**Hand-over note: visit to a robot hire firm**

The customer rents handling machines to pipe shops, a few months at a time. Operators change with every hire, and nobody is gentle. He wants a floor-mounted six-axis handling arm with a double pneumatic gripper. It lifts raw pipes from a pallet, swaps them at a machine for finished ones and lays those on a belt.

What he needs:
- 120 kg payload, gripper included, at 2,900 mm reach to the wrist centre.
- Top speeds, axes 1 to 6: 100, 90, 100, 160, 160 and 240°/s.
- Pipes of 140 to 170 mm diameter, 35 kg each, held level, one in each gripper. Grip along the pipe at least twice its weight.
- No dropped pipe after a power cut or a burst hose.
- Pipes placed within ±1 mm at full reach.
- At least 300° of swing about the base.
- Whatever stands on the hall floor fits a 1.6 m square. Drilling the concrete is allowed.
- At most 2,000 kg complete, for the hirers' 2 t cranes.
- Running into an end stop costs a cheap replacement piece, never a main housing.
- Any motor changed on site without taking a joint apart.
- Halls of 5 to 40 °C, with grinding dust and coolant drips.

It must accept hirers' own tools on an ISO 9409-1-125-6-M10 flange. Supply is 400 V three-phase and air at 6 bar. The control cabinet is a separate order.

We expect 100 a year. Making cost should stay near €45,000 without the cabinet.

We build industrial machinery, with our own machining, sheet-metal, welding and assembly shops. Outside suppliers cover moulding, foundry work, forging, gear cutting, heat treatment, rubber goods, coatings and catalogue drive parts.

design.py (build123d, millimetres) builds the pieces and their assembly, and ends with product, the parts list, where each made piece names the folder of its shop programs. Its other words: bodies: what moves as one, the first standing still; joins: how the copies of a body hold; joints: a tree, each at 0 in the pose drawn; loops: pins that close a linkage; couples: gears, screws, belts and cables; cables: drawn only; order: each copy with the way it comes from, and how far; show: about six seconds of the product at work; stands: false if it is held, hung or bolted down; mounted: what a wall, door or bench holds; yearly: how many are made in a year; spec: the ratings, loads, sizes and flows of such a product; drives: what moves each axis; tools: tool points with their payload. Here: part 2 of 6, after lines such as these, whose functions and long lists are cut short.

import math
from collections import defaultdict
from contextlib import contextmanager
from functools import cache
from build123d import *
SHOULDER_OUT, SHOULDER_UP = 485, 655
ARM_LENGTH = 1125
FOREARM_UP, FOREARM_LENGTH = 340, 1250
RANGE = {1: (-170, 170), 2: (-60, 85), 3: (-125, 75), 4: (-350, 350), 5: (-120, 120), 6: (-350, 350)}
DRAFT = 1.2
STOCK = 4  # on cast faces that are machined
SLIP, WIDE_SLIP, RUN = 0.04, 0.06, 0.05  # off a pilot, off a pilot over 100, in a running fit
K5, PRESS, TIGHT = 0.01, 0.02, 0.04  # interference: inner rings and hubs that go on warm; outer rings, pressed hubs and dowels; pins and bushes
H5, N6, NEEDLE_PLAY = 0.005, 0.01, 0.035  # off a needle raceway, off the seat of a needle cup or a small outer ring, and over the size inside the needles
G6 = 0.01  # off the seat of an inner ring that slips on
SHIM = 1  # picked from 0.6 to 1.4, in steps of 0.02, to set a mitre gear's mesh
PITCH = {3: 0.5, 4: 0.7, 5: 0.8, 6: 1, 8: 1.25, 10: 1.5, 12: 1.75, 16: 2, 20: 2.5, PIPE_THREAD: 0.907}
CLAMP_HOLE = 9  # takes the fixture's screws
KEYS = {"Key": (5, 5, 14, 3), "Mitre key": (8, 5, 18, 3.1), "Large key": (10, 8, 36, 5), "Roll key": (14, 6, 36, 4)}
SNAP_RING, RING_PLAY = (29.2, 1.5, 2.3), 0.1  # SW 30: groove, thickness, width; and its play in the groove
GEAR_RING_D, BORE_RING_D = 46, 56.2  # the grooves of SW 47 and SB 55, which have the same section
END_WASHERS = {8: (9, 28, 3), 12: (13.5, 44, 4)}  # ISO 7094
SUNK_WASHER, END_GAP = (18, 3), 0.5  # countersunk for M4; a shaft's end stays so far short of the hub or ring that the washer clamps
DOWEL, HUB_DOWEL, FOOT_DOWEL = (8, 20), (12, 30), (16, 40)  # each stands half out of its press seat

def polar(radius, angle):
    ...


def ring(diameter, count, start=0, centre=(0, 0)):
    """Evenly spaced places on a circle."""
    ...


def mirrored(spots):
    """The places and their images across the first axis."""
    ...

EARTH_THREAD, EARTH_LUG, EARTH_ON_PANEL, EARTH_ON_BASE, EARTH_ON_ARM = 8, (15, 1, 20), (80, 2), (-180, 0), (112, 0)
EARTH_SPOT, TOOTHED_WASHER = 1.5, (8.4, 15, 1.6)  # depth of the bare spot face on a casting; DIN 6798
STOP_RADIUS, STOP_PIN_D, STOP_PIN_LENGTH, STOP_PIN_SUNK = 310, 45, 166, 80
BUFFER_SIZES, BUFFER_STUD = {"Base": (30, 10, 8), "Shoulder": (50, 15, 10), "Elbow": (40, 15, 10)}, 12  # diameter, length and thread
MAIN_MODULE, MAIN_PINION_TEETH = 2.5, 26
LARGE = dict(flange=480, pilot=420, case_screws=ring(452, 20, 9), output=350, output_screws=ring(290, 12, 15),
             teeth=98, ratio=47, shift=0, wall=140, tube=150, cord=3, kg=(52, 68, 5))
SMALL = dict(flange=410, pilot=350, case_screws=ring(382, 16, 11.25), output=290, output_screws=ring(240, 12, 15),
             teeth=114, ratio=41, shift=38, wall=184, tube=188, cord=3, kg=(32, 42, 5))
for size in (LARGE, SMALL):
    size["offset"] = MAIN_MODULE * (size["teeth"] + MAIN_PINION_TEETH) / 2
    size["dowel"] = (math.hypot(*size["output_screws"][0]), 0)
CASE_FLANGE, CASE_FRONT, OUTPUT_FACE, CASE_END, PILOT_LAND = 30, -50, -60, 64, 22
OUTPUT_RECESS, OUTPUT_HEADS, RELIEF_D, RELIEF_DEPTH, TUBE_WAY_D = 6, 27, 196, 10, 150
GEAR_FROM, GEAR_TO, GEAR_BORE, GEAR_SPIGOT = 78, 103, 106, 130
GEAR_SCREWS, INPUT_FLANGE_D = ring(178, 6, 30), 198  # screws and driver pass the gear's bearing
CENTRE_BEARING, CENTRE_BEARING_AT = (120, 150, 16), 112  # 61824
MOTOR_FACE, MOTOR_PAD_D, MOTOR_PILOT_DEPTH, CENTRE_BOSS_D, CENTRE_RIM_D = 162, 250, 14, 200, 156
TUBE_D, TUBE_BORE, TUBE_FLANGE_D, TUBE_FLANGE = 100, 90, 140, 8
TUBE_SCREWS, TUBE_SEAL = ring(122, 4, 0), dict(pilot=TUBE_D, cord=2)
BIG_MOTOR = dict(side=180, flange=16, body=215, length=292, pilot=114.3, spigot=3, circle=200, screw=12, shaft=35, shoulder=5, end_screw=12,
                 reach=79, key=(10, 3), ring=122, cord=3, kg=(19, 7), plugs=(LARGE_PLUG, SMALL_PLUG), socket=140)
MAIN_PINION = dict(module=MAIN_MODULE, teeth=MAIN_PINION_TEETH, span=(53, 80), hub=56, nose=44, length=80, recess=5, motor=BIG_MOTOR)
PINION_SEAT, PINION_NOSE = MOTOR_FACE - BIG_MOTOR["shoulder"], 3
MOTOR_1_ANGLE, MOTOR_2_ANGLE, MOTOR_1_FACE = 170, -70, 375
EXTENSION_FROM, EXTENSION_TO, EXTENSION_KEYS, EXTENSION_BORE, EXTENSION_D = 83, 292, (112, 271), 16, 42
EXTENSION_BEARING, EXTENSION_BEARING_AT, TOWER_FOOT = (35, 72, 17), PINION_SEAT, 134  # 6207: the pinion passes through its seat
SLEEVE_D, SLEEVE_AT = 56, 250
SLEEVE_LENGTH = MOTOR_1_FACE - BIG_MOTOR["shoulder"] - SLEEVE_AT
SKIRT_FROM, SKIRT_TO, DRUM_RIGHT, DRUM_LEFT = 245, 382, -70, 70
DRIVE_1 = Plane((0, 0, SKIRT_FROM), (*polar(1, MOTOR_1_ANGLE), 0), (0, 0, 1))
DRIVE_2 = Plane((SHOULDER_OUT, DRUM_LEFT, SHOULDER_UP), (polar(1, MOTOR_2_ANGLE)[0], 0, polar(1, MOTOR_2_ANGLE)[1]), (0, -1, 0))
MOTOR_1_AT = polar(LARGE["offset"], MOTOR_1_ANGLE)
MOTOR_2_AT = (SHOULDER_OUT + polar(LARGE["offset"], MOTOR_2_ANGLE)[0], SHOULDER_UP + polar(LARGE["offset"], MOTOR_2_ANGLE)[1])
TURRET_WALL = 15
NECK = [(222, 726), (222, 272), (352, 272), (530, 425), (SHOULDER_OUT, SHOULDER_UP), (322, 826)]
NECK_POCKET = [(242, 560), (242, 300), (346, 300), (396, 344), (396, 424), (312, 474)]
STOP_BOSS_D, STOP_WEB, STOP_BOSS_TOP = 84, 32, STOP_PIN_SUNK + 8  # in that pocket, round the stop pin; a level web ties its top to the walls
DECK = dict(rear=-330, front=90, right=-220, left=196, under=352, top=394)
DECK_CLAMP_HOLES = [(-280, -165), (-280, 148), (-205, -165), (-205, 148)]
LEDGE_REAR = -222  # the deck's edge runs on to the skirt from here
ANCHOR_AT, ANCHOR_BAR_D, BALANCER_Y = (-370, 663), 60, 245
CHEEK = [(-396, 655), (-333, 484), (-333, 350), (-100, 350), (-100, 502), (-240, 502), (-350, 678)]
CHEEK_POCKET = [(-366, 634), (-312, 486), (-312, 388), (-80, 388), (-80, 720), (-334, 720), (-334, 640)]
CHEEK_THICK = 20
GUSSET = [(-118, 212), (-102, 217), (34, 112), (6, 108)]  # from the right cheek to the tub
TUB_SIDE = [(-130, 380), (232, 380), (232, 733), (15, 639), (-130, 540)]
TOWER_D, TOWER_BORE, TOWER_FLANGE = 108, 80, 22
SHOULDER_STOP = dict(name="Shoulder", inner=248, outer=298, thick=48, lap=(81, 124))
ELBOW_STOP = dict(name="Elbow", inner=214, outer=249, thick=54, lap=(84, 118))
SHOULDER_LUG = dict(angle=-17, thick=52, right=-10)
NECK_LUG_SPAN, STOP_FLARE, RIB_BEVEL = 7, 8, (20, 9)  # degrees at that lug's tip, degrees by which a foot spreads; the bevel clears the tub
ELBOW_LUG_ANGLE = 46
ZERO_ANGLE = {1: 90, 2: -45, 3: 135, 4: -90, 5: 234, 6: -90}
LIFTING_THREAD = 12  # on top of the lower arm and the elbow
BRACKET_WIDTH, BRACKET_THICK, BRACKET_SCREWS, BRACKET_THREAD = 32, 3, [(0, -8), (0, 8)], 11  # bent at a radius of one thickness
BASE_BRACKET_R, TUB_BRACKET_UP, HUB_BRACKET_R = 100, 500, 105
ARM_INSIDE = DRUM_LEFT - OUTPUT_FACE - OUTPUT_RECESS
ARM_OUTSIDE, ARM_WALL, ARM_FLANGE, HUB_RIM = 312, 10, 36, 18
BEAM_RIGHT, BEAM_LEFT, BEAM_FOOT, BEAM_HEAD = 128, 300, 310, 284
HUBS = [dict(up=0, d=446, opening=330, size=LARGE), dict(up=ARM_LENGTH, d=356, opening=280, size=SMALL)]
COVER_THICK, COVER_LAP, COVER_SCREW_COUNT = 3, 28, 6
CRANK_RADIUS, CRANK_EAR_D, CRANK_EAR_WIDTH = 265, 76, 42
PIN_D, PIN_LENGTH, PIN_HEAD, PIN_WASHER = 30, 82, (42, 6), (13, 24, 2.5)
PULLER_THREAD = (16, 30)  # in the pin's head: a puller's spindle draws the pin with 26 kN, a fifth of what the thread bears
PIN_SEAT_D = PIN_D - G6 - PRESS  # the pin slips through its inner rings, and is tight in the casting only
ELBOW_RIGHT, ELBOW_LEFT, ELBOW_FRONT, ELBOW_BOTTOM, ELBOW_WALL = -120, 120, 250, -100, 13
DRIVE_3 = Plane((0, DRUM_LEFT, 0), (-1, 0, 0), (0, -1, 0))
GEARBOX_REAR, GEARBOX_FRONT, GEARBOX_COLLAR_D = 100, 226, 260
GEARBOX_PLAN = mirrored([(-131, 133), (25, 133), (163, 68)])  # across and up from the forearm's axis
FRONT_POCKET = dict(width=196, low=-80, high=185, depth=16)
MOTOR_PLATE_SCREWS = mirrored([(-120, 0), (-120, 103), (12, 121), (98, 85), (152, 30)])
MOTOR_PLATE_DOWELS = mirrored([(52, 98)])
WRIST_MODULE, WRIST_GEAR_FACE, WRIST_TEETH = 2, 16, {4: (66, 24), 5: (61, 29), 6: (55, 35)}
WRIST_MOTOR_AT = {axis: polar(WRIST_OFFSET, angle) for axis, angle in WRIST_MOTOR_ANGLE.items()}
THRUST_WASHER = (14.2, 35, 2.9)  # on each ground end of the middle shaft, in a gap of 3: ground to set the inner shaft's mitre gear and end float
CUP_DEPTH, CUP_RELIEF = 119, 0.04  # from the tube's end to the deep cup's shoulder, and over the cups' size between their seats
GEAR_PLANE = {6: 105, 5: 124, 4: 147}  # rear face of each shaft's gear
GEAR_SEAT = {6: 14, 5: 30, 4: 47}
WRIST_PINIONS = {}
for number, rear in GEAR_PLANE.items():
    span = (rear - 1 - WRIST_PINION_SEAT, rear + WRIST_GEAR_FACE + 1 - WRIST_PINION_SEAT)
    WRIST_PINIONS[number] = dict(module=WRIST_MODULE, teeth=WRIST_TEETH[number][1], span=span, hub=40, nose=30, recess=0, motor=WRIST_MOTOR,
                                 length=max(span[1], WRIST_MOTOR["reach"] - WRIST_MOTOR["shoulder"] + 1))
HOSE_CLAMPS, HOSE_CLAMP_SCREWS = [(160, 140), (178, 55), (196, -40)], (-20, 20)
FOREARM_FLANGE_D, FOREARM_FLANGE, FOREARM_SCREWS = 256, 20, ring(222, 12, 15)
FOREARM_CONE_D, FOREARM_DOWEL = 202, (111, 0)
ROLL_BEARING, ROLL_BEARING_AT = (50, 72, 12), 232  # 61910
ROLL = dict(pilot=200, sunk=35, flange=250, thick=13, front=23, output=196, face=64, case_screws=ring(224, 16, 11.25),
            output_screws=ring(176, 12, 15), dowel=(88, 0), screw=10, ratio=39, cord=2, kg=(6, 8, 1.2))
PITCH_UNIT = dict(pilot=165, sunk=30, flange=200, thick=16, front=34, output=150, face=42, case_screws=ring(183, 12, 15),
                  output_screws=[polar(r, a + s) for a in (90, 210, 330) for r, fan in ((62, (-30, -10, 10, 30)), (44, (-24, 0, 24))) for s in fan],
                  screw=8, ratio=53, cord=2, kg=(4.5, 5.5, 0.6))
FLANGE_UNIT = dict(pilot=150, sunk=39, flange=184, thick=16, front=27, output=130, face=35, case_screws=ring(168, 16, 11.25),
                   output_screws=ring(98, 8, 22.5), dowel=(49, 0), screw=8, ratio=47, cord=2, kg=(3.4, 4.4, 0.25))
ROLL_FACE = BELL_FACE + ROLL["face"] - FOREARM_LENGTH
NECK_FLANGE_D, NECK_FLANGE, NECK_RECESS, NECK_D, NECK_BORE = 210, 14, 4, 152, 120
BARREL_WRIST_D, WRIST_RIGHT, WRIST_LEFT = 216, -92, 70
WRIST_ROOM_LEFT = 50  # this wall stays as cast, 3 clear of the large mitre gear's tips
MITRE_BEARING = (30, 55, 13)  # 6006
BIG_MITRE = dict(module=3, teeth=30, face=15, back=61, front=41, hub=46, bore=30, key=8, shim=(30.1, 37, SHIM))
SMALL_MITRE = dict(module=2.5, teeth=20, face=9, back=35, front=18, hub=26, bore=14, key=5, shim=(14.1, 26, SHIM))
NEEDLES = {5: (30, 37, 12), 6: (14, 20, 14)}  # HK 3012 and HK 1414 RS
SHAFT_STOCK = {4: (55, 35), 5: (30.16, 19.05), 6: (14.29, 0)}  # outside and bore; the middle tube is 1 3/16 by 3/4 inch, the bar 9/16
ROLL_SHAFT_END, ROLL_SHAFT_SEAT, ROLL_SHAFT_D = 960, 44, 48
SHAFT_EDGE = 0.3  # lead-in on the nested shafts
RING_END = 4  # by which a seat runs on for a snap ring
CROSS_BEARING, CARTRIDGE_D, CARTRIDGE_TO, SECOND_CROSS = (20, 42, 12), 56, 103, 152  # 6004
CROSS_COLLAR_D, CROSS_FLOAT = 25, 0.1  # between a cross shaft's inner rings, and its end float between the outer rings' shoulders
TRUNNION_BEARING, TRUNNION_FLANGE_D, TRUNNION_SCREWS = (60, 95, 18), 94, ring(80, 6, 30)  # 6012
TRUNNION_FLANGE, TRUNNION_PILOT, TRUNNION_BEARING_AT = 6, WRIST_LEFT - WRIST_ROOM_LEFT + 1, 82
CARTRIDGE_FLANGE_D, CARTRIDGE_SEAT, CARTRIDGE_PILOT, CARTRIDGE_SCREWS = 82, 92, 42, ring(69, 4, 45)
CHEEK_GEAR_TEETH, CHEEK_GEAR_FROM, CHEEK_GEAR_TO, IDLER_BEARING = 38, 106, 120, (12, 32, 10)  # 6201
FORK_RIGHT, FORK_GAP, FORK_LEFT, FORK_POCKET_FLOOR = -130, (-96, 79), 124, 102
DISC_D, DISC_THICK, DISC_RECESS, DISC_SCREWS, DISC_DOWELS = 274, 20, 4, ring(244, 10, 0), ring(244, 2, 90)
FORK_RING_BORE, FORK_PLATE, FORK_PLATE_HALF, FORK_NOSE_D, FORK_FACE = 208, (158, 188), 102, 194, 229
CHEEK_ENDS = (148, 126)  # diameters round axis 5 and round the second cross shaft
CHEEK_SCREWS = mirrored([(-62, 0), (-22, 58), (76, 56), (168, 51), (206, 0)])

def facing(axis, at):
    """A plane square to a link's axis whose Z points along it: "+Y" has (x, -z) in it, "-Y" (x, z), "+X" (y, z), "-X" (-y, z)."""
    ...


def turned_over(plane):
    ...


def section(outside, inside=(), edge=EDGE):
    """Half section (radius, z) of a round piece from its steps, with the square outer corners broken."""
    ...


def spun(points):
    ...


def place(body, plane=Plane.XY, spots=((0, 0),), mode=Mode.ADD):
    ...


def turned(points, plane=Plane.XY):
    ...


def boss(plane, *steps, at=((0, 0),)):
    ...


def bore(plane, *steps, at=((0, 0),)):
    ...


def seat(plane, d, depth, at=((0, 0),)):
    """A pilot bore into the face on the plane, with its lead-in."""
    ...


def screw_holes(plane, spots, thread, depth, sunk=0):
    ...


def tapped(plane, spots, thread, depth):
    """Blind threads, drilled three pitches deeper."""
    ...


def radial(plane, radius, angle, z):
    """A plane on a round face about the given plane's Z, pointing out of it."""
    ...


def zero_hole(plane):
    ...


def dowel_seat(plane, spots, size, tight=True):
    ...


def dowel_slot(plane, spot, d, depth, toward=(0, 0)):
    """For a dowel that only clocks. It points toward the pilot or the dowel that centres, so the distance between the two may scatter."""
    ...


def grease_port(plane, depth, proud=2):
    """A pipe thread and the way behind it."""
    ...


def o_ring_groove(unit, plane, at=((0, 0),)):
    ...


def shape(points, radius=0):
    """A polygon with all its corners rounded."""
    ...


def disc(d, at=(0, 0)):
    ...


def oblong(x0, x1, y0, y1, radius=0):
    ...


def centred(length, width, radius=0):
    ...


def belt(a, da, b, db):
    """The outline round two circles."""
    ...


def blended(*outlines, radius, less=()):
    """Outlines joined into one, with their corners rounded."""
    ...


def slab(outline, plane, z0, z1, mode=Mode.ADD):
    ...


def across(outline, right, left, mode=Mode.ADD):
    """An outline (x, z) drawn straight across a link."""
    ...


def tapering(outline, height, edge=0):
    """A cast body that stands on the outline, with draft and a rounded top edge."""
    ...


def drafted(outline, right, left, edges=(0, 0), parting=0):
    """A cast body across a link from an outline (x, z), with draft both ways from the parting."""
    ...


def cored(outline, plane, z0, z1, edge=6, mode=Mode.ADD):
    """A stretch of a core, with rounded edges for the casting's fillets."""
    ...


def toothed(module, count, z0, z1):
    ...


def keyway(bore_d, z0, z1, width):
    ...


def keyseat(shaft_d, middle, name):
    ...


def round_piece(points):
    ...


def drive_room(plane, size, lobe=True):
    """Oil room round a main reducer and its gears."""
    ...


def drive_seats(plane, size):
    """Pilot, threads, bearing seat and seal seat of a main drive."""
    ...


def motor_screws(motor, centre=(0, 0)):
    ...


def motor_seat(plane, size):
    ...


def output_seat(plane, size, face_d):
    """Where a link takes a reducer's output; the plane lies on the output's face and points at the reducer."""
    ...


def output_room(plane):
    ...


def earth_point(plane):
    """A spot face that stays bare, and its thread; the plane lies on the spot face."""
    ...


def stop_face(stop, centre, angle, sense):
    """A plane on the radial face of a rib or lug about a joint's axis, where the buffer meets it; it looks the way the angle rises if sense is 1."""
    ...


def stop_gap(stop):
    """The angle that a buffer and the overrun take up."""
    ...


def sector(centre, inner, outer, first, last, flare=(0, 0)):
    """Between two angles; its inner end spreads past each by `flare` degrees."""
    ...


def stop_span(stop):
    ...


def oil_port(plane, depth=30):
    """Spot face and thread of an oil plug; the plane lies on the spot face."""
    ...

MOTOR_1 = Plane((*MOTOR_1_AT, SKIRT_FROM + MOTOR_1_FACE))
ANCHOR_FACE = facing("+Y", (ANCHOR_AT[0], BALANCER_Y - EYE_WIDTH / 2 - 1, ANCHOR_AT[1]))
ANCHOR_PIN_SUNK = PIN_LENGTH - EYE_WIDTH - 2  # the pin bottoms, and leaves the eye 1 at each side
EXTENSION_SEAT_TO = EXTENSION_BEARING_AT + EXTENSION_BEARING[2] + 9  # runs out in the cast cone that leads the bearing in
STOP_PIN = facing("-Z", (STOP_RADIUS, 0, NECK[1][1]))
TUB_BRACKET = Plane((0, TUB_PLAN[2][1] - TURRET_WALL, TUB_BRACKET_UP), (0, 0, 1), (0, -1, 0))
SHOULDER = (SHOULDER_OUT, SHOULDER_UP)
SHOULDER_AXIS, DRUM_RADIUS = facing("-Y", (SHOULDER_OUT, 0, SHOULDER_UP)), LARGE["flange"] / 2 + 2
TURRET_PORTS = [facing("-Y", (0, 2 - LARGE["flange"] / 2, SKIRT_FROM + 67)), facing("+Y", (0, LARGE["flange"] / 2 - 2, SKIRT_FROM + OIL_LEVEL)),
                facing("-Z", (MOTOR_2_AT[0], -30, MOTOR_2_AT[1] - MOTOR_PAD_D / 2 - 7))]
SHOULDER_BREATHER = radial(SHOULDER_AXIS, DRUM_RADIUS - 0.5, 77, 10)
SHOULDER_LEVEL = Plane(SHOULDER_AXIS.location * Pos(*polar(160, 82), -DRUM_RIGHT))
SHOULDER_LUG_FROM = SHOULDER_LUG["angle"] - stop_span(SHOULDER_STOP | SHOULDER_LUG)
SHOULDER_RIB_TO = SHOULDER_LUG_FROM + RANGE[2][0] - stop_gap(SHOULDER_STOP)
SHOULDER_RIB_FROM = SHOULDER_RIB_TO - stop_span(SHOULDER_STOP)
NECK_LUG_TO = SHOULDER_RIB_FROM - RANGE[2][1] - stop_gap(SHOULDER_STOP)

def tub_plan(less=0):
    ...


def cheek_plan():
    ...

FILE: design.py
@cache
def turret_skin():
    shoulder, lug, top, side = SHOULDER, SHOULDER_LUG, MOTOR_1.origin.Z, BIG_MOTOR["side"] / 2 + 1
    with BuildPart() as skin:
        # the balancer's bracket: two cheeks, a back wall and the anchor bar
        drafted(cheek_plan(), DECK["right"], DECK["left"], (3, 3))
        cored(shape(CHEEK_POCKET, 10), Plane.XZ, CHEEK_THICK - DECK["left"], -DECK["right"] - CHEEK_THICK, mode=Mode.SUBTRACT)
        drafted(disc(ANCHOR_BAR_D + 9, ANCHOR_AT), DECK["right"] - 2, ANCHOR_FACE.origin.Y + STOCK, (4, 0))
        # deck and skirt
        drafted(oblong(DECK["rear"], DECK["front"], DECK["under"], DECK["top"], 10), DECK["right"] + 2, DECK["left"] - 2, (3, 3))
        drafted(oblong(LEDGE_REAR - 5, 0, DECK["under"] + 1, DECK["top"] - 1, 10), 1 - LARGE["flange"] / 2, 0, (3, 0))
        boss(Plane.XY, (LARGE["flange"], SKIRT_FROM - STOCK, SKIRT_TO - 6), (LARGE["flange"], SKIRT_TO - 6, SKIRT_TO, LARGE["flange"] - 12),
             (LARGE["flange"] - 12, SKIRT_TO, DECK["top"] - 4, CENTRE_BOSS_D), (CENTRE_RIM_D, DECK["top"] - 4, SKIRT_FROM + MOTOR_FACE))
        # the tub round the harness
        with BuildPart():
            slab(tub_plan(), Plane.XY, SKIRT_TO - 4, SHOULDER_UP + 100)
            slab(tub_plan(TURRET_WALL), Plane.XY, 0, SHOULDER_UP + 100, Mode.SUBTRACT)
            across(shape(TUB_SIDE, 6), -DECK["left"], DECK["left"], Mode.INTERSECT)
        slab(shape([(x, -y) for x, y in GUSSET], 3), Plane.XY, DECK["top"] - 4, CHEEK[4][1] - 2)
        # the pedestal of motor 1
        boss(Plane.XY, (TOWER_D + 24, DECK["top"] - 8, DECK["top"] + 12, TOWER_D), (TOWER_D, DECK["top"] + 12, top - 70),
             (TOWER_D, top - 70, top - TOWER_FLANGE, TOWER_D + 50), at=[MOTOR_1_AT])
        slab(oblong(-side, side, -side, side, 14), MOTOR_1, -TOWER_FLANGE, STOCK)
        # neck and shoulder drum
        drafted(blended(disc(LARGE["flange"] + 4, shoulder), shape(NECK), radius=12), DRUM_RIGHT, DRUM_LEFT + STOCK, (8, 0))
        drafted(disc(MOTOR_PAD_D + 20, MOTOR_2_AT), DRUM_RIGHT - 6, 12, (8, 6))
        drafted(disc(MOTOR_PAD_D, MOTOR_2_AT), DRUM_LEFT - MOTOR_FACE - STOCK, 0)
        drafted(disc(CENTRE_BOSS_D + 3, shoulder), DRUM_RIGHT - 12, 0, (5, 0))
        drafted(disc(CENTRE_RIM_D + 3, shoulder), DRUM_LEFT - MOTOR_FACE - STOCK, 0)
        # the lugs of axis 2 reach over the reducer's flange: the front one from a foot on the drum, the rear one from the neck
        inner, outer, first, left = SHOULDER_STOP["inner"], SHOULDER_STOP["outer"], SHOULDER_LUG_FROM, SHOULDER_STOP["lap"][1]
        drafted(sector(shoulder, inner, outer, first, lug["angle"]), lug["right"], left, (1, 1))
        drafted(sector(shoulder, DRUM_RADIUS - 14, outer - 4, first + 0.3, lug["angle"] - 0.3, (2 * STOP_FLARE, 0)), lug["right"] + 1, DRUM_LEFT - 1)
        drafted(sector(shoulder, inner, outer, NECK_LUG_TO - NECK_LUG_SPAN, NECK_LUG_TO, (STOP_FLARE, 0)), lug["right"], left, (1, 1))
    return skin.part


@cache
def turret_room():
    step, top, cored_d = EXTENSION_BEARING_AT + EXTENSION_BEARING[2], MOTOR_1_FACE, EXTENSION_BEARING[1] - 2 * STOCK
    level_web = Pos(0, STOP_PIN.origin.Z + STOP_BOSS_TOP) * oblong(0, SHOULDER_OUT, -STOP_WEB, 0)
    with BuildPart() as room:
        drive_room(DRIVE_1, LARGE, lobe=False)
        drive_room(DRIVE_2, LARGE)
        cored(blended(shape(NECK_POCKET), less=[level_web], radius=9), Plane.XZ, -DRUM_LEFT - STOCK - 12, -DRUM_RIGHT - TURRET_WALL)
        bore(STOP_PIN, (STOP_BOSS_D, -STOP_BOSS_TOP, 0))
        slab(centred(STOP_WEB, 2 * DRUM_LEFT - 8, 4), STOP_PIN, -STOP_PIN_SUNK, 0, Mode.SUBTRACT)
        boss(STOP_PIN, (STOP_PIN_D - 2 * STOCK, -STOP_PIN_SUNK - 10, 2))
        boss(DRIVE_1, (TOWER_BORE + 4, 110, TOWER_FOOT), (cored_d, TOWER_FOOT, step), (cored_d, step, step + 16, TOWER_BORE), (TOWER_BORE, step + 16, top - 66),
             (TOWER_BORE, top - 66, top - 24, BIG_MOTOR["pilot"] - 2 * STOCK), (BIG_MOTOR["pilot"] - 2 * STOCK, top - 24, top + STOCK),
             at=[(LARGE["offset"], 0)])
    return room.part


def make_turret():
    with BuildPart() as turret:
        add(turret_skin())
        add(turret_room(), mode=Mode.SUBTRACT)
        for plane in (DRIVE_1, DRIVE_2):
            bore(plane, (LARGE["flange"] + 12, -2 * STOCK, 0))
            drive_seats(plane, LARGE)
        motor_seat(DRIVE_2, LARGE)
        bore(MOTOR_1, (BIG_MOTOR["circle"] + 48, 0, 2 * STOCK))
        seat(MOTOR_1, BIG_MOTOR["pilot"], MOTOR_PILOT_DEPTH)
        bore(MOTOR_1, (BIG_MOTOR["screw"], -TOWER_FLANGE, 0), at=motor_screws(BIG_MOTOR))
        o_ring_groove(BIG_MOTOR, MOTOR_1)
        bore(DRIVE_1, (EXTENSION_BEARING[1], TOWER_FOOT - 1, EXTENSION_SEAT_TO), at=[(LARGE["offset"], 0)])
        bore(ANCHOR_FACE, (ANCHOR_BAR_D + 10, 0, 2 * STOCK))
        seat(ANCHOR_FACE, PIN_SEAT_D, ANCHOR_PIN_SUNK)
        tapped(ANCHOR_FACE.offset(-ANCHOR_PIN_SUNK), [(0, 0)], 12, 33)
        seat(STOP_PIN, STOP_PIN_D, STOP_PIN_SUNK)
        for plane in TURRET_PORTS:
            oil_port(plane)
        grease_port(SHOULDER_BREATHER, 32)
        grease_port(SHOULDER_LEVEL, 20)
        bore(TUB_BRACKET, (6, -TURRET_WALL, 0), at=BRACKET_SCREWS)
        zero_hole(radial(Plane.XY, LARGE["flange"] / 2, ZERO_ANGLE[1], SKIRT_FROM + 45))
        zero_hole(radial(SHOULDER_AXIS, DRUM_RADIUS - 0.5, ZERO_ANGLE[2], -28))
        bore(Plane.XY, (CLAMP_HOLE, DECK["under"] - 4, DECK["top"]), at=DECK_CLAMP_HOLES)
    return turret.part


# ---------------------------------------------------------------- lower arm
for hub in HUBS:
    hub["output"] = facing("-Y", (0, ARM_INSIDE + OUTPUT_RECESS, hub["up"]))
    hub["cover"] = facing("+Y", (0, ARM_OUTSIDE, hub["up"]))
    hub["screws"] = ring(hub["opening"] + COVER_LAP, COVER_SCREW_COUNT)
ARM_EARTH = facing("+Y", (EARTH_ON_ARM[0], ARM_INSIDE + ARM_FLANGE - EARTH_SPOT, EARTH_ON_ARM[1]))
ARM_BRACKETS = [Plane((0, ARM_INSIDE + ARM_FLANGE, hub["up"] + side * HUB_BRACKET_R), (0, 0, side), (0, 1, 0)) for hub, side in zip(HUBS, (1, -1))]
# The two ribs on the elbow hub: forearm down, one meets the lug at the foot of the elbow's front rib; forearm up, the other meets the lug at its head.
ELBOW_RIB_ANGLE = math.degrees(math.asin((ELBOW_BOTTOM - 2) / ELBOW_STOP["outer"]))
ELBOW_RIB_FACES = (ELBOW_RIB_ANGLE - RANGE[3][1] - stop_gap(ELBOW_STOP), ELBOW_LUG_ANGLE - RANGE[3][0] + stop_gap(ELBOW_STOP))
ARM_RIBS = [(SHOULDER_STOP, HUBS[0], SHOULDER_RIB_FROM, SHOULDER_RIB_TO), (ELBOW_STOP, HUBS[1], ELBOW_RIB_FACES[0] - stop_span(ELBOW_STOP), ELBOW_RIB_FACES[0]),
            (ELBOW_STOP, HUBS[1], ELBOW_RIB_FACES[1], ELBOW_RIB_FACES[1] + stop_span(ELBOW_STOP))]
ARM_BUFFERS = {stop["name"]: [stop_face(stop, (0, hub["up"]), angle, sense) for angle, sense in faces] for stop, hub, faces in
               ((SHOULDER_STOP, HUBS[0], zip((SHOULDER_RIB_FROM, SHOULDER_RIB_TO), (-1, 1))), (ELBOW_STOP, HUBS[1], zip(ELBOW_RIB_FACES, (1, -1))))}
HUB_RIM_Y = ARM_INSIDE + ARM_FLANGE / 2


def hub_rim(hub, angle):
    """A plane on a hub's rim, over its flange."""
    return radial(facing("-Y", (0, 0, hub["up"])), hub["d"] / 2 - (BALANCER_Y - HUB_RIM_Y) * math.tan(math.radians(DRAFT)), angle, -HUB_RIM_Y)


def rib_foot(stop, hub, first, last):
    """What ties a rib to its hub."""
    return sector((0, hub["up"]), hub["d"] / 2 - 8, stop["outer"] - 2, first, last, (STOP_FLARE, STOP_FLARE))


def beam(less=0):
    return shape([(less - BEAM_FOOT / 2, 0), (BEAM_FOOT / 2 - less, 0), (BEAM_HEAD / 2 - less, ARM_LENGTH), (less - BEAM_HEAD / 2, ARM_LENGTH)], 20)


@cache
def arm_skin():
    ear = belt((-CRANK_RADIUS + 50, 0), CRANK_EAR_D + 16, (-CRANK_RADIUS, 0), CRANK_EAR_D)
    with BuildPart() as skin:
        drafted(beam(), BEAM_RIGHT, BEAM_LEFT, (9, 9), BALANCER_Y)
        for hub in HUBS:
            drafted(disc(hub["d"], (0, hub["up"])), ARM_INSIDE - STOCK, ARM_OUTSIDE + STOCK, (0, 12), BALANCER_Y)
        drafted(ear, BALANCER_Y - CRANK_EAR_WIDTH / 2, BALANCER_Y + CRANK_EAR_WIDTH / 2, (2, 2), BALANCER_Y)
        for stop, hub, first, last in ARM_RIBS:
            draft = (BALANCER_Y - sum(stop["lap"]) / 2) * math.tan(math.radians(DRAFT))
            more = math.degrees(2 * draft / (stop["inner"] + stop["outer"]))
            drafted(sector((0, hub["up"]), stop["inner"] - draft, stop["outer"] + draft, first - more, last + more), stop["lap"][0], BALANCER_Y + 4, parting=BALANCER_Y)
            drafted(rib_foot(stop, hub, first - more + 0.4, last + more - 0.4), BEAM_RIGHT + 1, BALANCER_Y + 3, parting=BALANCER_Y)
        tip, right = SHOULDER_STOP["outer"] + 2, SHOULDER_STOP["lap"][0]
        place(spun([(tip - RIB_BEVEL[0], right), (tip, right), (tip, right + RIB_BEVEL[1])]), facing("+Y", (0, 0, 0)), mode=Mode.SUBTRACT)
    return skin.part


@cache
def arm_room():
    flange, inner = ARM_INSIDE + ARM_FLANGE, beam(ARM_WALL + 2)
    with BuildPart() as room:
        cored(blended(inner, less=[disc(hub["d"] - 8, (0, hub["up"])) for hub in HUBS], radius=12), Plane.XZ, ARM_WALL - BEAM_LEFT, -BEAM_RIGHT - ARM_WALL)
        cored(beam(ARM_WALL + 12), Plane.XZ, ARM_WALL + 4 - BEAM_LEFT, -flange - 10)
        cored(rib_foot(*ARM_RIBS[1]), Plane.XZ, -flange - 9, -BEAM_RIGHT, 2, Mode.SUBTRACT)  # this rib stands on the beam, and has its foot inside
        for hub in HUBS:
            cored(disc(hub["d"] - 2 * ARM_WALL - 8, (0, hub["up"])), Plane.XZ, HUB_RIM - ARM_OUTSIDE, -flange, 10)
            boss(hub["cover"], (hub["opening"], -HUB_RIM - 4, STOCK))
            output_room(hub["output"])
    return room.part


def make_lower_arm():
    with BuildPart() as arm:
        add(arm_skin())
        add(arm_room(), mode=Mode.SUBTRACT)
        for hub in HUBS:
            output_seat(hub["output"], hub["size"], hub["d"])
            bore(hub["cover"], (hub["d"] + 8, 0, 2 * STOCK))
            bore(hub["cover"], (6, -HUB_RIM - 1, 0), at=hub["screws"])
        earth_point(ARM_EARTH)
        for name, planes in ARM_BUFFERS.items():
            for plane in planes:
                tapped(plane.offset(1), [(0, 0)], BUFFER_SIZES[name][2], BUFFER_STUD + 3)
        for plane in ARM_BRACKETS:
            tapped(plane, BRACKET_SCREWS, 6, BRACKET_THREAD)
        for number, hub in zip((2, 3), HUBS):
            zero_hole(hub_rim(hub, ZERO_ANGLE[number]))
        tapped(hub_rim(HUBS[1], 90).offset(1), [(0, 0)], LIFTING_THREAD, 23)
        bore(facing("+Y", (-CRANK_RADIUS, BALANCER_Y, 0)), (PIN_SEAT_D, -CRANK_EAR_WIDTH / 2, CRANK_EAR_WIDTH / 2))
    return arm.part


# ---------------------------------------------------------------- elbow housing
ALONG, FOREARM = facing("+X", (0, 0, 0)), facing("+X", (0, 0, FOREARM_UP))
GEARBOX_FACE = turned_over(FOREARM.offset(GEARBOX_REAR))
ELBOW_SIDE = Plane.XZ.offset(-ELBOW_RIGHT)
HOSE_CLAMP_HOLES = [(x + u, z) for x, z in HOSE_CLAMPS for u in HOSE_CLAMP_SCREWS]
GEARBOX_PORTS = [facing("+Y", (165, GEARBOX_PLAN[2][0] - 2, FOREARM_UP + z)) for z in (-36, 36)]  # inlet and outlet
# Filler and level plug of axis 3 in the drum's wall, and its drain in the motor's lobe, which is lowest with the forearm upright.
ELBOW_PORTS = [*(facing("-Y", (x, DRUM_LEFT - SMALL["wall"], z)) for x, z in (polar(145, 85), polar(150, -90))),
               facing("-X", (-SMALL["offset"] - MOTOR_PAD_D / 2 - 6, -60, 0))]
FOREARM_THROUGH = [FOREARM_SCREWS[k] for k in (0, 4, 7, 11)]  # these threads take the fixture's screws
ELBOW_AXIS = facing("-Y", (0, 0, 0))
ELBOW_EYE = radial(FOREARM, GEARBOX_COLLAR_D / 2, 90, ELBOW_FRONT - 13)


@cache
def elbow_skin():
    motor, (right, high), (_, _), (left, low) = (-SMALL["offset"], 0), *GEARBOX_PLAN[:3]
    face, front = DRUM_LEFT - MOTOR_FACE - SMALL["shift"] - STOCK, ELBOW_FRONT + 2
    block = [(96, -180), (front, ELBOW_BOTTOM - 2), (front, 222), (GEARBOX_FRONT, 246), (GEARBOX_REAR + 6, 246), (GEARBOX_REAR + 6, 150)]
    pocket = oblong(-FRONT_POCKET["width"] / 2, FRONT_POCKET["width"] / 2, FRONT_POCKET["low"], FRONT_POCKET["high"], 20)
    with BuildPart() as skin:
        # gearbox, with the collar for the forearm
        drafted(oblong(GEARBOX_REAR - 2 * STOCK, GEARBOX_FRONT + 2, FOREARM_UP - high, FOREARM_UP + high + 3, 3), right, left, (2, 2))
        for side in (1, -1):
            corner = [(GEARBOX_PLAN[1][0] - 21, side * (high + 10)), (left + 21, side * (low - 10)), (left + 21, side * (high + 10))]
            slab(shape(corner), FOREARM, 0, ELBOW_FRONT, Mode.SUBTRACT)
        boss(FOREARM, (GEARBOX_COLLAR_D - 40, GEARBOX_FRONT - 14, GEARBOX_FRONT - 4, GEARBOX_COLLAR_D), (GEARBOX_COLLAR_D, GEARBOX_FRONT - 4, ELBOW_FRONT + STOCK))
        # the block under it, and its front rib
        drafted(shape(block, 8), ELBOW_RIGHT, DRUM_LEFT + STOCK, (4, 0))
        drafted(oblong(ELBOW_FRONT - 32, front + 0.5, ELBOW_BOTTOM - 2, 230, 7), -2, ELBOW_LEFT, (0, 4))
        for angle, back in ((ELBOW_LUG_ANGLE, (129, 70)), (ELBOW_RIB_ANGLE, (-20,))):
            lug = [*(polar(ELBOW_STOP[r], angle) for r in ("inner", "outer")), *((ELBOW_FRONT - 26, z) for z in back)]
            drafted(shape(lug, 2), DRUM_LEFT - 12, ELBOW_STOP["lap"][1], parting=DRUM_LEFT - 6)
        cored(pocket, facing("+X", (ELBOW_FRONT, 0, 0)), -FRONT_POCKET["depth"], 20, 8, Mode.SUBTRACT)
        # drum, motor lobe and centre boss
        drafted(disc(SMALL["flange"] + 2), DRUM_LEFT - SMALL["wall"], DRUM_LEFT + STOCK, (8, 0))
        drafted(disc(MOTOR_PAD_D + 14, motor), ELBOW_RIGHT + 2, 12, (8, 6))
        drafted(disc(MOTOR_PAD_D, motor), face, 0)
        drafted(disc(CENTRE_BOSS_D + 5), ELBOW_RIGHT - 4, 0, (5, 0))
        drafted(disc(CENTRE_RIM_D + 5), face, 0)
    return skin.part


@cache
def elbow_room():
    inner = mirrored([(u - math.copysign(ELBOW_WALL + 3, u) * (abs(u) > 100), v - ELBOW_WALL - 3) for u, v in GEARBOX_PLAN[:3]])
    window = blended(disc(144), *(disc(84, at) for at in WRIST_MOTOR_AT.values()), radius=12)
    corner = shape([(90, -135), (ELBOW_FRONT - 31, -88), (ELBOW_FRONT - 31, 196), (GEARBOX_REAR + 22, 196), (GEARBOX_REAR + 16, 100)], 12)
    with BuildPart() as room:
        drive_room(DRIVE_3, SMALL)
        cored(corner, Plane.XZ, 36 - DRUM_LEFT, -ELBOW_RIGHT - 24)
        cored(shape(inner, 12), FOREARM, GEARBOX_REAR + 24, GEARBOX_FRONT - 14)
        slab(window, FOREARM, GEARBOX_REAR - 2 * STOCK, GEARBOX_REAR + 32)
        boss(FOREARM, (ROLL_BEARING[1] - 8, GEARBOX_FRONT - 20, ELBOW_FRONT + STOCK))
    return room.part


def make_elbow_housing():
    with BuildPart() as housing:
        add(elbow_skin())
        add(elbow_room(), mode=Mode.SUBTRACT)
        bore(DRIVE_3, (SMALL["flange"] + 12, -2 * STOCK, 0))
        drive_seats(DRIVE_3, SMALL)
        motor_seat(DRIVE_3, SMALL)
        slab(oblong(-200, 200, -GEARBOX_PLAN[0][1] - 1, 200), FOREARM, GEARBOX_REAR - 3 * STOCK, GEARBOX_REAR, Mode.SUBTRACT)
        tapped(GEARBOX_FACE, MOTOR_PLATE_SCREWS, 8, 16)
        front = FOREARM.offset(ELBOW_FRONT)
        bore(front, (GEARBOX_COLLAR_D + 6, 0, 2 * STOCK))
        seat(front, ROLL_BEARING[1] - PRESS, ELBOW_FRONT - ROLL_BEARING_AT)
        tapped(front, FOREARM_SCREWS, 10, 24)
        tapped(ELBOW_SIDE, HOSE_CLAMP_HOLES, 6, 12)
        dowel_seat(GEARBOX_FACE, MOTOR_PLATE_DOWELS, DOWEL)
        dowel_seat(front, [FOREARM_DOWEL], DOWEL)
        bore(front, (10 - PITCH[10], GEARBOX_FRONT - ELBOW_FRONT - 15, 0), at=FOREARM_THROUGH)
        for plane in GEARBOX_PORTS:
            oil_port(plane, 22)
        for plane in ELBOW_PORTS:
            grease_port(plane, 30)
        zero_hole(radial(ELBOW_AXIS, SMALL["flange"] / 2 + 0.5, ZERO_ANGLE[3], -24))
        tapped(ELBOW_EYE, [(0, 0)], LIFTING_THREAD, 24)
    return housing.part


# ---------------------------------------------------------------- wrist housing and fork
PITCH_FACE, TRUNNION_FACE = facing("-Y", (0, WRIST_RIGHT, 0)), facing("+Y", (0, WRIST_LEFT, 0))
DISC_FACE, CHEEK_FACE, CROSS = facing("-Y", (0, FORK_RIGHT, 0)), facing("+Y", (0, FORK_LEFT, 0)), facing("+Y", (0, 0, 0))
NECK_FROM, NECK_TO = ROLL_FACE - NECK_RECESS, ROLL_FACE + NECK_FLANGE
NECK_SLOT = (turned_over(ALONG.offset(ROLL_FACE)), ROLL["dowel"], DOWEL[0], NECK_FLANGE)
# Grease goes in at one plug of a pair until it comes out clean at the other.
WRIST_PORTS = [radial(ELBOW_AXIS, BARREL_WRIST_D / 2 - 0.5, angle, -y) for angle, y in ((-100, -50), (100, 25))]
FORK_PORTS = [facing(way, (FORK_PLATE[0] + 13, 0, side * (FORK_PLATE_HALF + 2))) for way, side in (("+Z", 1), ("-Z", -1))]


@cache
def wrist_skin():
    with BuildPart() as skin:
        drafted(disc(BARREL_WRIST_D), WRIST_RIGHT - STOCK, WRIST_LEFT - 8, (0, 14))
        drafted(disc(TRUNNION_FLANGE_D + 6), -2, WRIST_LEFT + STOCK)
        boss(ALONG, (NECK_FLANGE_D, NECK_FROM - STOCK, NECK_TO + 2), (NECK_FLANGE_D, NECK_TO + 2, NECK_TO + 4, NECK_D + 4),
             (NECK_D + 4, NECK_TO + 4, NECK_TO + 8, NECK_D), (NECK_D, NECK_TO + 8, -105), (NECK_D, -105, -60, NECK_D - 34))
    return skin.part


@cache
def wrist_room():
    land = PITCH_UNIT["pilot"] - 2 * STOCK
    with BuildPart() as room:
        boss(CROSS, (land, WRIST_RIGHT - STOCK, WRIST_RIGHT + 18), (land, WRIST_RIGHT + 18, WRIST_RIGHT + 28, BARREL_WRIST_D - 36),
             (BARREL_WRIST_D - 36, WRIST_RIGHT + 28, 38), (BARREL_WRIST_D - 36, 38, WRIST_ROOM_LEFT, BARREL_WRIST_D - 56),
             (CARTRIDGE_D - 2 * STOCK, WRIST_ROOM_LEFT, WRIST_LEFT + STOCK))
        boss(ALONG, (NECK_BORE, NECK_FROM - STOCK, -120), (NECK_BORE, -120, -80, 102), (102, -80, -50))
    return room.part


def make_wrist_housing():
    with BuildPart() as housing:
        add(wrist_skin())
        add(wrist_room(), mode=Mode.SUBTRACT)
        rear = turned_over(ALONG.offset(NECK_FROM))
        bore(rear, (NECK_FLANGE_D + 6, 0, 2 * STOCK))
        seat(rear, ROLL["output"], NECK_RECESS)
        place(spun(section([(NECK_FLANGE_D + 6, NECK_TO, NECK_TO + 6)], [(NECK_D + 5, NECK_TO, NECK_TO + 6)], 0)), ALONG, mode=Mode.SUBTRACT)
        screw_holes(rear, ROLL["output_screws"], ROLL["screw"], NECK_TO - NECK_FROM)
        bore(PITCH_FACE, (BARREL_WRIST_D + 6, 0, 2 * STOCK))
        seat(PITCH_FACE, PITCH_UNIT["pilot"], PITCH_UNIT["sunk"])
        tapped(PITCH_FACE, PITCH_UNIT["case_screws"], 8, 17)
        bore(TRUNNION_FACE, (TRUNNION_FLANGE_D + 10, 0, 2 * STOCK))
        seat(TRUNNION_FACE, CARTRIDGE_D, TRUNNION_PILOT)
        tapped(TRUNNION_FACE, TRUNNION_SCREWS, 5, 12)
        dowel_slot(*NECK_SLOT)
        for plane in WRIST_PORTS:
            grease_port(plane, 22)
        zero_hole(radial(ALONG, NECK_FLANGE_D / 2, ZERO_ANGLE[4], ROLL_FACE + NECK_FLANGE / 2))
        zero_hole(radial(ELBOW_AXIS, BARREL_WRIST_D / 2 - 1.5, ZERO_ANGLE[5], 78))
    return housing.part

def cheek_outline(less=0):
    return belt((0, 0), CHEEK_ENDS[0] - less, (SECOND_CROSS, 0), CHEEK_ENDS[1] - less)


def gear_pocket(less=0):
    return belt((0, 0), TRUNNION_BEARING[1] + 3 - less, (SECOND_CROSS, 0), CARTRIDGE_FLANGE_D + 6 - less)


@cache
def fork_skin():
    right, left = FORK_GAP
    hub = BARREL_WRIST_D / 2 + 5
    waist = shape([(60, -112), (140, -90), (FORK_PLATE[0] + 10, -FORK_PLATE_HALF + 2), (FORK_PLATE[0] + 10, FORK_PLATE_HALF - 2), (140, 90), (60, 112)])
    with BuildPart() as skin:
        place(tapering(blended(disc(DISC_D + 1), waist, radius=10), 24, 4), facing("-Y", (0, right, 0)))
        place(tapering(disc(DISC_D + 2), right - FORK_RIGHT + STOCK), facing("-Y", (0, right, 0)))
        place(tapering(cheek_outline(-2), FORK_LEFT - left + STOCK), facing("+Y", (0, left, 0)))
        across(shape(mirrored([(hub, 42), (FORK_PLATE[0] - 2, 97), (FORK_PLATE[0] + 12, 97)]), 4), right - 2, left + 2)
        drafted(oblong(*FORK_PLATE, -FORK_PLATE_HALF - 2, FORK_PLATE_HALF + 2, 5), right - 28, left + 26, (3, 3))
        boss(ALONG, (FORK_NOSE_D, FORK_PLATE[0] + 12, FORK_FACE + STOCK))
    return skin.part


@cache
def fork_room():
    with BuildPart() as room:
        cored(shape(mirrored([(122, 38), (162, 86), (178, 86)]), 6), Plane.XZ, -58, -FORK_GAP[0] - 12, 5)
        boss(ALONG, (FLANGE_UNIT["pilot"] - 2 * STOCK - 16, 166, 174, FLANGE_UNIT["pilot"] - 2 * STOCK), (FLANGE_UNIT["pilot"] - 2 * STOCK, 174, FORK_FACE + STOCK))
        boss(DISC_FACE, (FORK_RING_BORE, FORK_RIGHT - FORK_GAP[0], STOCK))
        boss(CROSS, (TRUNNION_BEARING[1] - 2 * STOCK, FORK_GAP[1], FORK_LEFT))
        boss(CROSS, (CARTRIDGE_D - 2 * STOCK, 40, FORK_LEFT), at=[(SECOND_CROSS, 0)])
        slab(gear_pocket(2 * STOCK), CROSS, FORK_POCKET_FLOOR + STOCK, FORK_LEFT + STOCK)
    return room.part


def make_fork():
    second = [(SECOND_CROSS, 0)]
    with BuildPart() as fork:
        add(fork_skin())
        add(fork_room(), mode=Mode.SUBTRACT)
        bore(DISC_FACE, (DISC_D + 6, 0, 2 * STOCK))
        tapped(DISC_FACE, DISC_SCREWS, 8, 21)
        bore(DISC_FACE, (8 - PRESS, FORK_RIGHT - FORK_GAP[0], 0), at=DISC_DOWELS)
        slab(cheek_outline(-8), CHEEK_FACE, 0, 2 * STOCK, Mode.SUBTRACT)
        slab(gear_pocket(), CROSS, FORK_POCKET_FLOOR, FORK_LEFT, Mode.SUBTRACT)
        seat(CROSS.offset(FORK_POCKET_FLOOR), TRUNNION_BEARING[1] - PRESS, FORK_POCKET_FLOOR - FORK_GAP[1])
        bore(CROSS, (CARTRIDGE_FLANGE_D + 1, CARTRIDGE_SEAT, FORK_POCKET_FLOOR), at=second)
        seat(CROSS.offset(CARTRIDGE_SEAT), CARTRIDGE_D, CARTRIDGE_PILOT, second)
        tapped(CROSS.offset(CARTRIDGE_SEAT), [(SECOND_CROSS + u, v) for u, v in CARTRIDGE_SCREWS], 5, 13)
        bore(CROSS, (IDLER_BEARING[0], FORK_GAP[1], FORK_POCKET_FLOOR), at=[(SECOND_CROSS / 2, 0)])
        tapped(CHEEK_FACE, CHEEK_SCREWS, 5, 13)
        nose = ALONG.offset(FORK_FACE)
        bore(nose, (FORK_NOSE_D + 6, 0, 2 * STOCK))
        seat(nose, FLANGE_UNIT["pilot"], FLANGE_UNIT["sunk"] + 2)
        tapped(nose, FLANGE_UNIT["case_screws"], 8, 17)
        for plane in FORK_PORTS:
            grease_port(plane, 24)
        zero_hole(radial(ELBOW_AXIS, DISC_D / 2 + 0.5, ZERO_ANGLE[5], 112))
        zero_hole(radial(ALONG, FORK_NOSE_D / 2, ZERO_ANGLE[6], FORK_FACE - 14))
    return fork.part


# ================================================================ gears and shafts
def tip_d(module, count):
    return module * (count + 2)


def centre_gear_section(size):
    face, bearing = GEAR_TO - GEAR_FROM, CENTRE_BEARING_AT - GEAR_FROM
    end = bearing + CENTRE_BEARING[2]
    return section([(tip_d(MAIN_MODULE, size["teeth"]), 0, face), (CENTRE_BEARING[0] + 8, face, bearing), (CENTRE_BEARING[0] + K5, bearing, end)],
                   [(GEAR_SPIGOT, 0, 4), (GEAR_BORE, 4, end)])


def centre_gear(size):
    with BuildPart() as gear:
        turned(centre_gear_section(size))
        screw_holes(Plane.XY.offset(GEAR_TO - GEAR_FROM), GEAR_SCREWS, 8, GEAR_TO - GEAR_FROM, sunk=9)
        toothed(MAIN_MODULE, size["teeth"], 0, GEAR_TO - GEAR_FROM)
    return gear.part


@cache
def make_large_centre_gear():
    return centre_gear(LARGE)


@cache
def make_small_centre_gear():
    return centre_gear(SMALL)


def pinion_bores(p):
    """The H7 seat, which slips over the motor's shaft and key, and the recess for the end washer."""
    end, washer_d = p["length"] - p["recess"], END_WASHERS[p["motor"]["end_screw"]][1]
    return [(p["motor"]["shaft"], 0, end), *([(washer_d + 1, end, p["length"])] if p["recess"] else [])]


def pinion_section(p):
    start, end = p["span"]
    beyond = [(p["hub"], end, p["length"])] if end < p["length"] else []
    return section([(p["nose"], 0, PINION_NOSE), (p["hub"], PINION_NOSE, start), (tip_d(p["module"], p["teeth"]), start, end), *beyond], pinion_bores(p))


def pinion(p):
    with BuildPart() as gear:
        turned(pinion_section(p))
        keyway(p["motor"]["shaft"], 0, p["length"], p["motor"]["key"][0])
        toothed(p["module"], p["teeth"], *p["span"])
    return gear.part


@cache
def make_main_pinion():
    return pinion(MAIN_PINION)


@cache
def make_roll_pinion():
    return pinion(WRIST_PINIONS[4])


@cache
def make_wrist_pinion():
    return pinion(WRIST_PINIONS[5])


@cache
def make_flange_pinion():
    return pinion(WRIST_PINIONS[6])


def extension_steps():
    d, collar = BIG_MOTOR["shaft"] + K5, EXTENSION_BEARING_AT + EXTENSION_BEARING[2]
    return [(d, EXTENSION_FROM, collar), (EXTENSION_D, collar, SLEEVE_AT), (BIG_MOTOR["shaft"] + PRESS, SLEEVE_AT, EXTENSION_TO)]


@cache
def make_extension_shaft():
    """One screw through it draws pinion, bearing, shaft and coupling against the motor's shoulder."""
    with BuildPart() as shaft:
        turned(section(extension_steps()))
        bore(Plane.XY, (EXTENSION_BORE, EXTENSION_FROM, EXTENSION_TO))
        for middle in EXTENSION_KEYS:
            keyseat(BIG_MOTOR["shaft"], middle, "Large key")
    return shaft.part


def coupling_section():
    """Its H7 bore is tight on the extension shaft, and slips over the motor's shaft and key."""
    return section([(SLEEVE_D, 0, SLEEVE_LENGTH)], [(BIG_MOTOR["shaft"], 0, SLEEVE_LENGTH)])


@cache
def make_coupling():
    with BuildPart() as sleeve:
        turned(coupling_section())
        keyway(BIG_MOTOR["shaft"], 0, SLEEVE_LENGTH, BIG_MOTOR["key"][0])
    return sleeve.part


def spur_section(count, bore_d, face, hub=None):
    """A wheel of the wrist's module; a hub (diameter, length) stands behind it."""
    rear = [(hub[0], -hub[1], 0)] if hub else []
    return section([*rear, (tip_d(WRIST_MODULE, count), 0, face)], [(bore_d, -hub[1] if hub else 0, face)])


def shaft_gear_section(axis):
    return spur_section(WRIST_TEETH[axis][0], GEAR_SEAT[axis], WRIST_GEAR_FACE)


def shaft_gear(axis):
    with BuildPart() as gear:
        turned(shaft_gear_section(axis))
        keyway(GEAR_SEAT[axis], 0, WRIST_GEAR_FACE, KEYS[SHAFT_KEYS[axis][0][2]][0])
        toothed(WRIST_MODULE, WRIST_TEETH[axis][0], 0, WRIST_GEAR_FACE)
    return gear.part


@cache
def make_outer_gear():
    return shaft_gear(4)


@cache
def make_middle_gear():
    return shaft_gear(5)


@cache
def make_inner_gear():
    return shaft_gear(6)


CHEEK_FACE_WIDTH, CHEEK_HUB = CHEEK_GEAR_TO - CHEEK_GEAR_FROM, (SMALL_MITRE["hub"], CHEEK_GEAR_FROM - CARTRIDGE_TO)
IDLER_BEARING_AT = CHEEK_GEAR_FROM + 2
IDLER_PIN_SEATS = [(IDLER_BEARING[0] + TIGHT, FORK_GAP[1], FORK_POCKET_FLOOR),
                   (IDLER_BEARING[0] - G6, IDLER_BEARING_AT, IDLER_BEARING_AT + IDLER_BEARING[2] - END_GAP)]


def cheek_gear_section():
    return spur_section(CHEEK_GEAR_TEETH, SMALL_MITRE["bore"], CHEEK_FACE_WIDTH, CHEEK_HUB)


@cache
def make_cheek_gear():
    with BuildPart() as gear:
        turned(cheek_gear_section())
        keyway(SMALL_MITRE["bore"], -CHEEK_HUB[1], CHEEK_FACE_WIDTH, SMALL_MITRE["key"])
        toothed(WRIST_MODULE, CHEEK_GEAR_TEETH, 0, CHEEK_FACE_WIDTH)
    return gear.part


def idler_section():
    shoulder = IDLER_BEARING_AT - CHEEK_GEAR_FROM
    return section([(tip_d(WRIST_MODULE, CHEEK_GEAR_TEETH), 0, CHEEK_FACE_WIDTH)],
                   [(IDLER_BEARING[1] - 5, 0, shoulder), (IDLER_BEARING[1] - N6, shoulder, CHEEK_FACE_WIDTH)])


@cache
def make_idler():
    with BuildPart() as gear:
        turned(idler_section())
        toothed(WRIST_MODULE, CHEEK_GEAR_TEETH, 0, CHEEK_FACE_WIDTH)
    return gear.part


def idler_pin_section():
    return section([IDLER_PIN_SEATS[0], (IDLER_BEARING[0] + 5, FORK_POCKET_FLOOR, IDLER_BEARING_AT), IDLER_PIN_SEATS[1]])


@cache
def make_idler_pin():
    """The inner ring's load stands still, so it slips on, and an end washer clamps it."""
    with BuildPart() as pin:
        turned(idler_pin_section())
        tapped(Plane.XY.offset(IDLER_PIN_SEATS[1][2]), [(0, 0)], 4, 11)
    return pin.part


# The three nested shafts, with Z measured from the elbow. Every hub goes on warm, against a shoulder, a snap ring or an end washer, and none needs a press.
# The middle shaft is located by the 6006, and the inner one by its two thrust washers. Both are ground to length within 0.02, for an end float of 0.2.
GEAR_FRONT = {axis: rear + WRIST_GEAR_FACE for axis, rear in GEAR_PLANE.items()}
MITRE_AT = {axis: (FOREARM_LENGTH - mitre["back"] + SHIM, FOREARM_LENGTH - mitre["front"]) for axis, mitre in ((5, BIG_MITRE), (6, SMALL_MITRE))}
MITRE_BEARING_AT = MITRE_AT[5][0] - SHIM - MITRE_BEARING[2]
SHAFT_END = {4: ROLL_SHAFT_END, 5: MITRE_AT[5][1] + RING_END, 6: MITRE_AT[6][1]}
# Keys as (shaft's diameter, middle, name), rear and front.
SHAFT_KEYS = {axis: [(GEAR_SEAT[axis], GEAR_PLANE[axis] + WRIST_GEAR_FACE / 2, "Key"), front] for axis, front in
              ((4, (ROLL_SHAFT_D, ROLL_SHAFT_END - ROLL_SHAFT_SEAT / 2, "Roll key")), (5, (GEAR_SEAT[5], sum(MITRE_AT[5]) / 2, "Mitre key")),
               (6, (GEAR_SEAT[6], sum(MITRE_AT[6]) / 2, "Key")))}
SNAP_RINGS_AT = (GEAR_FRONT[5], MITRE_BEARING_AT - SNAP_RING[1], MITRE_AT[5][1])
RING_GROOVES = [(SNAP_RING[0], at, at + SNAP_RING[1] + RING_PLAY) for at in SNAP_RINGS_AT]
OUTER_SHAFT_FROM, GEAR_RING_AT = GEAR_PLANE[4] - RING_END, GEAR_PLANE[4] - SNAP_RING[1]
GEAR_RING_GROOVE = (GEAR_RING_D, GEAR_RING_AT - RING_PLAY, GEAR_PLANE[4])  # its ring keeps the outer gear off the pinion of axis 5
CUPS_AT = (GEAR_PLANE[5], GEAR_PLANE[5] + CUP_DEPTH - NEEDLES[6][2], SHAFT_END[5] - CUP_DEPTH, SHAFT_END[5] - NEEDLES[6][2])
INNER_SHAFT_ENDS = (turned_over(Plane.XY.offset(GEAR_PLANE[6])), Plane.XY.offset(SHAFT_END[6]))


def shaft_steps(axis):
    """Outside and inside; all but the stock's own sizes and the outer shaft's waist are ground."""
    (stock, hollow), start, end, hub_d = SHAFT_STOCK[axis], GEAR_PLANE[axis], SHAFT_END[axis], GEAR_SEAT[axis] + K5
    if axis == 4:
        (d, _, width), (_, cup_d, cup), shoulder = ROLL_BEARING, NEEDLES[5], end - ROLL_SHAFT_SEAT
        start = OUTER_SHAFT_FROM
        return ([(hub_d, start, GEAR_FRONT[4]), (d - 0.5, GEAR_FRONT[4], ROLL_BEARING_AT), (d + K5, ROLL_BEARING_AT, ROLL_BEARING_AT + width),
                 (stock, ROLL_BEARING_AT + width, shoulder), (ROLL_SHAFT_D - SLIP, shoulder, end)], [(cup_d - N6, start, start + cup), (hollow, start + cup, end)])
    raceway, (_, cup_d, cup) = NEEDLES[axis][0] - H5, NEEDLES[6]
    if axis == 5:
        rear, front = OUTER_SHAFT_FROM + NEEDLES[5][2] + 1, SNAP_RINGS_AT[1] - RING_END
        seats = [(cup_d - N6, at, at + cup) for at in CUPS_AT]
        between = [(d, before[2], after[1]) for d, before, after in zip((cup_d + CUP_RELIEF, hollow, cup_d + CUP_RELIEF), seats, seats[1:])]
        return ([(hub_d, start, GEAR_FRONT[5]), (raceway, GEAR_FRONT[5], rear), (stock, rear, front), (hub_d, front, end)],
                sorted(seats + between, key=lambda step: step[1]))
    rear, front = CUPS_AT[1] + cup + 1, CUPS_AT[2] - 1
    return [(hub_d, start, GEAR_FRONT[6]), (raceway, GEAR_FRONT[6], rear), (stock, rear, front), (raceway, front, MITRE_AT[6][0]), (hub_d, MITRE_AT[6][0], end)], []


def shaft_section(axis):
    return section(*shaft_steps(axis), SHAFT_EDGE)


def nested_shaft(axis):
    with BuildPart() as shaft:
        turned(shaft_section(axis))
        for groove in {4: [GEAR_RING_GROOVE], 5: RING_GROOVES, 6: []}[axis]:
            place(spun(section([(SHAFT_STOCK[axis][0] + 1, *groove[1:])], [groove], 0)), mode=Mode.SUBTRACT)
        if axis == 6:
            for end in INNER_SHAFT_ENDS:
                tapped(end, [(0, 0)], 4, 11)
        for seat_size in SHAFT_KEYS[axis]:
            keyseat(*seat_size)
    return shaft.part


@cache
def make_outer_shaft():
    return nested_shaft(4)


@cache
def make_middle_shaft():
    return nested_shaft(5)


@cache
def make_inner_shaft():
    return nested_shaft(6)


@cache
def make_thrust_washer():
    """Takes the mitre gear's thrust, and goes on before the shaft's key."""
    bore_d, d, thick = THRUST_WASHER
    return plate(disc(d), thick, (bore_d, [(0, 0)]))


CROSS_BEARINGS_AT = (SMALL_MITRE["back"], CARTRIDGE_TO - CROSS_BEARING[2])
CROSS_KEYS = ((SMALL_MITRE["front"] + SMALL_MITRE["back"]) / 2, (CARTRIDGE_TO + CHEEK_GEAR_TO) / 2)
CROSS_COLLAR = (CROSS_COLLAR_D, CROSS_BEARINGS_AT[0] + CROSS_BEARING[2], CROSS_BEARINGS_AT[1])
CROSS_ENDS = (SMALL_MITRE["front"] + END_GAP, CHEEK_GEAR_TO - END_GAP)
CROSS_SEATS = [(SMALL_MITRE["bore"] + K5, CROSS_ENDS[0], SMALL_MITRE["back"] + END_GAP), (CROSS_BEARING[0] + K5, SMALL_MITRE["back"] + END_GAP, CROSS_COLLAR[1]),
               (CROSS_BEARING[0] + K5, CROSS_COLLAR[2], CARTRIDGE_TO - END_GAP), (SMALL_MITRE["bore"] + K5, CARTRIDGE_TO - END_GAP, CROSS_ENDS[1])]


def cross_shaft_section():
    return section([*CROSS_SEATS[:2], CROSS_COLLAR, *CROSS_SEATS[2:]])


@cache
def make_cross_shaft():
    """Each gear goes on warm, and the screw in the shaft's end draws it and the inner ring against the collar: no press pushes on shaft or balls."""
    with BuildPart() as shaft:
        turned(cross_shaft_section())
        for end in (turned_over(Plane.XY.offset(CROSS_ENDS[0])), Plane.XY.offset(CROSS_ENDS[1])):
            tapped(end, [(0, 0)], 4, 11)
        for middle in CROSS_KEYS:
            keyseat(SMALL_MITRE["bore"], middle, "Key")
    return shaft.part


# ================================================================ turned pieces
def cable_tube_section(size):
    """The mouths are flared for the cables."""
    end = size["tube"] - OUTPUT_FACE
    return section([(TUBE_FLANGE_D, -TUBE_FLANGE, 0), (TUBE_D - SLIP, 0, end - 3), (TUBE_D - SLIP, end - 3, end, TUBE_D - 2)],
                   [(TUBE_BORE + 5, -TUBE_FLANGE, 4 - TUBE_FLANGE, TUBE_BORE), (TUBE_BORE, 4 - TUBE_FLANGE, end - 4), (TUBE_BORE, end - 4, end, TUBE_BORE + 5)])


def cable_tube(size):
    with BuildPart() as tube:
        turned(cable_tube_section(size))
        screw_holes(Plane.XY, TUBE_SCREWS, 6, TUBE_FLANGE)
    return tube.part


@cache
def make_short_cable_tube():
    return cable_tube(LARGE)


@cache
def make_long_cable_tube():
    return cable_tube(SMALL)


def balancer_pin_section():
    return section([(PIN_D - G6, -PIN_LENGTH, 0), (PIN_HEAD[0], 0, PIN_HEAD[1])], edge=1)


@cache
def make_balancer_pin():
    """A screw through it keeps it in, and a puller in its thread draws it out."""
    thread, depth = PULLER_THREAD
    with BuildPart() as pin:
        turned(balancer_pin_section())
        bore(Plane.XY.offset(PIN_HEAD[1]), (thread - PITCH[thread], -PIN_HEAD[1] - PIN_LENGTH, -depth), (thread, -depth, 0))
    return pin.part


def stop_pin_section():
    return section([(STOP_PIN_D + TIGHT, 0, STOP_PIN_LENGTH)], edge=1)


@cache
def make_stop_pin():
    return round_piece(stop_pin_section())
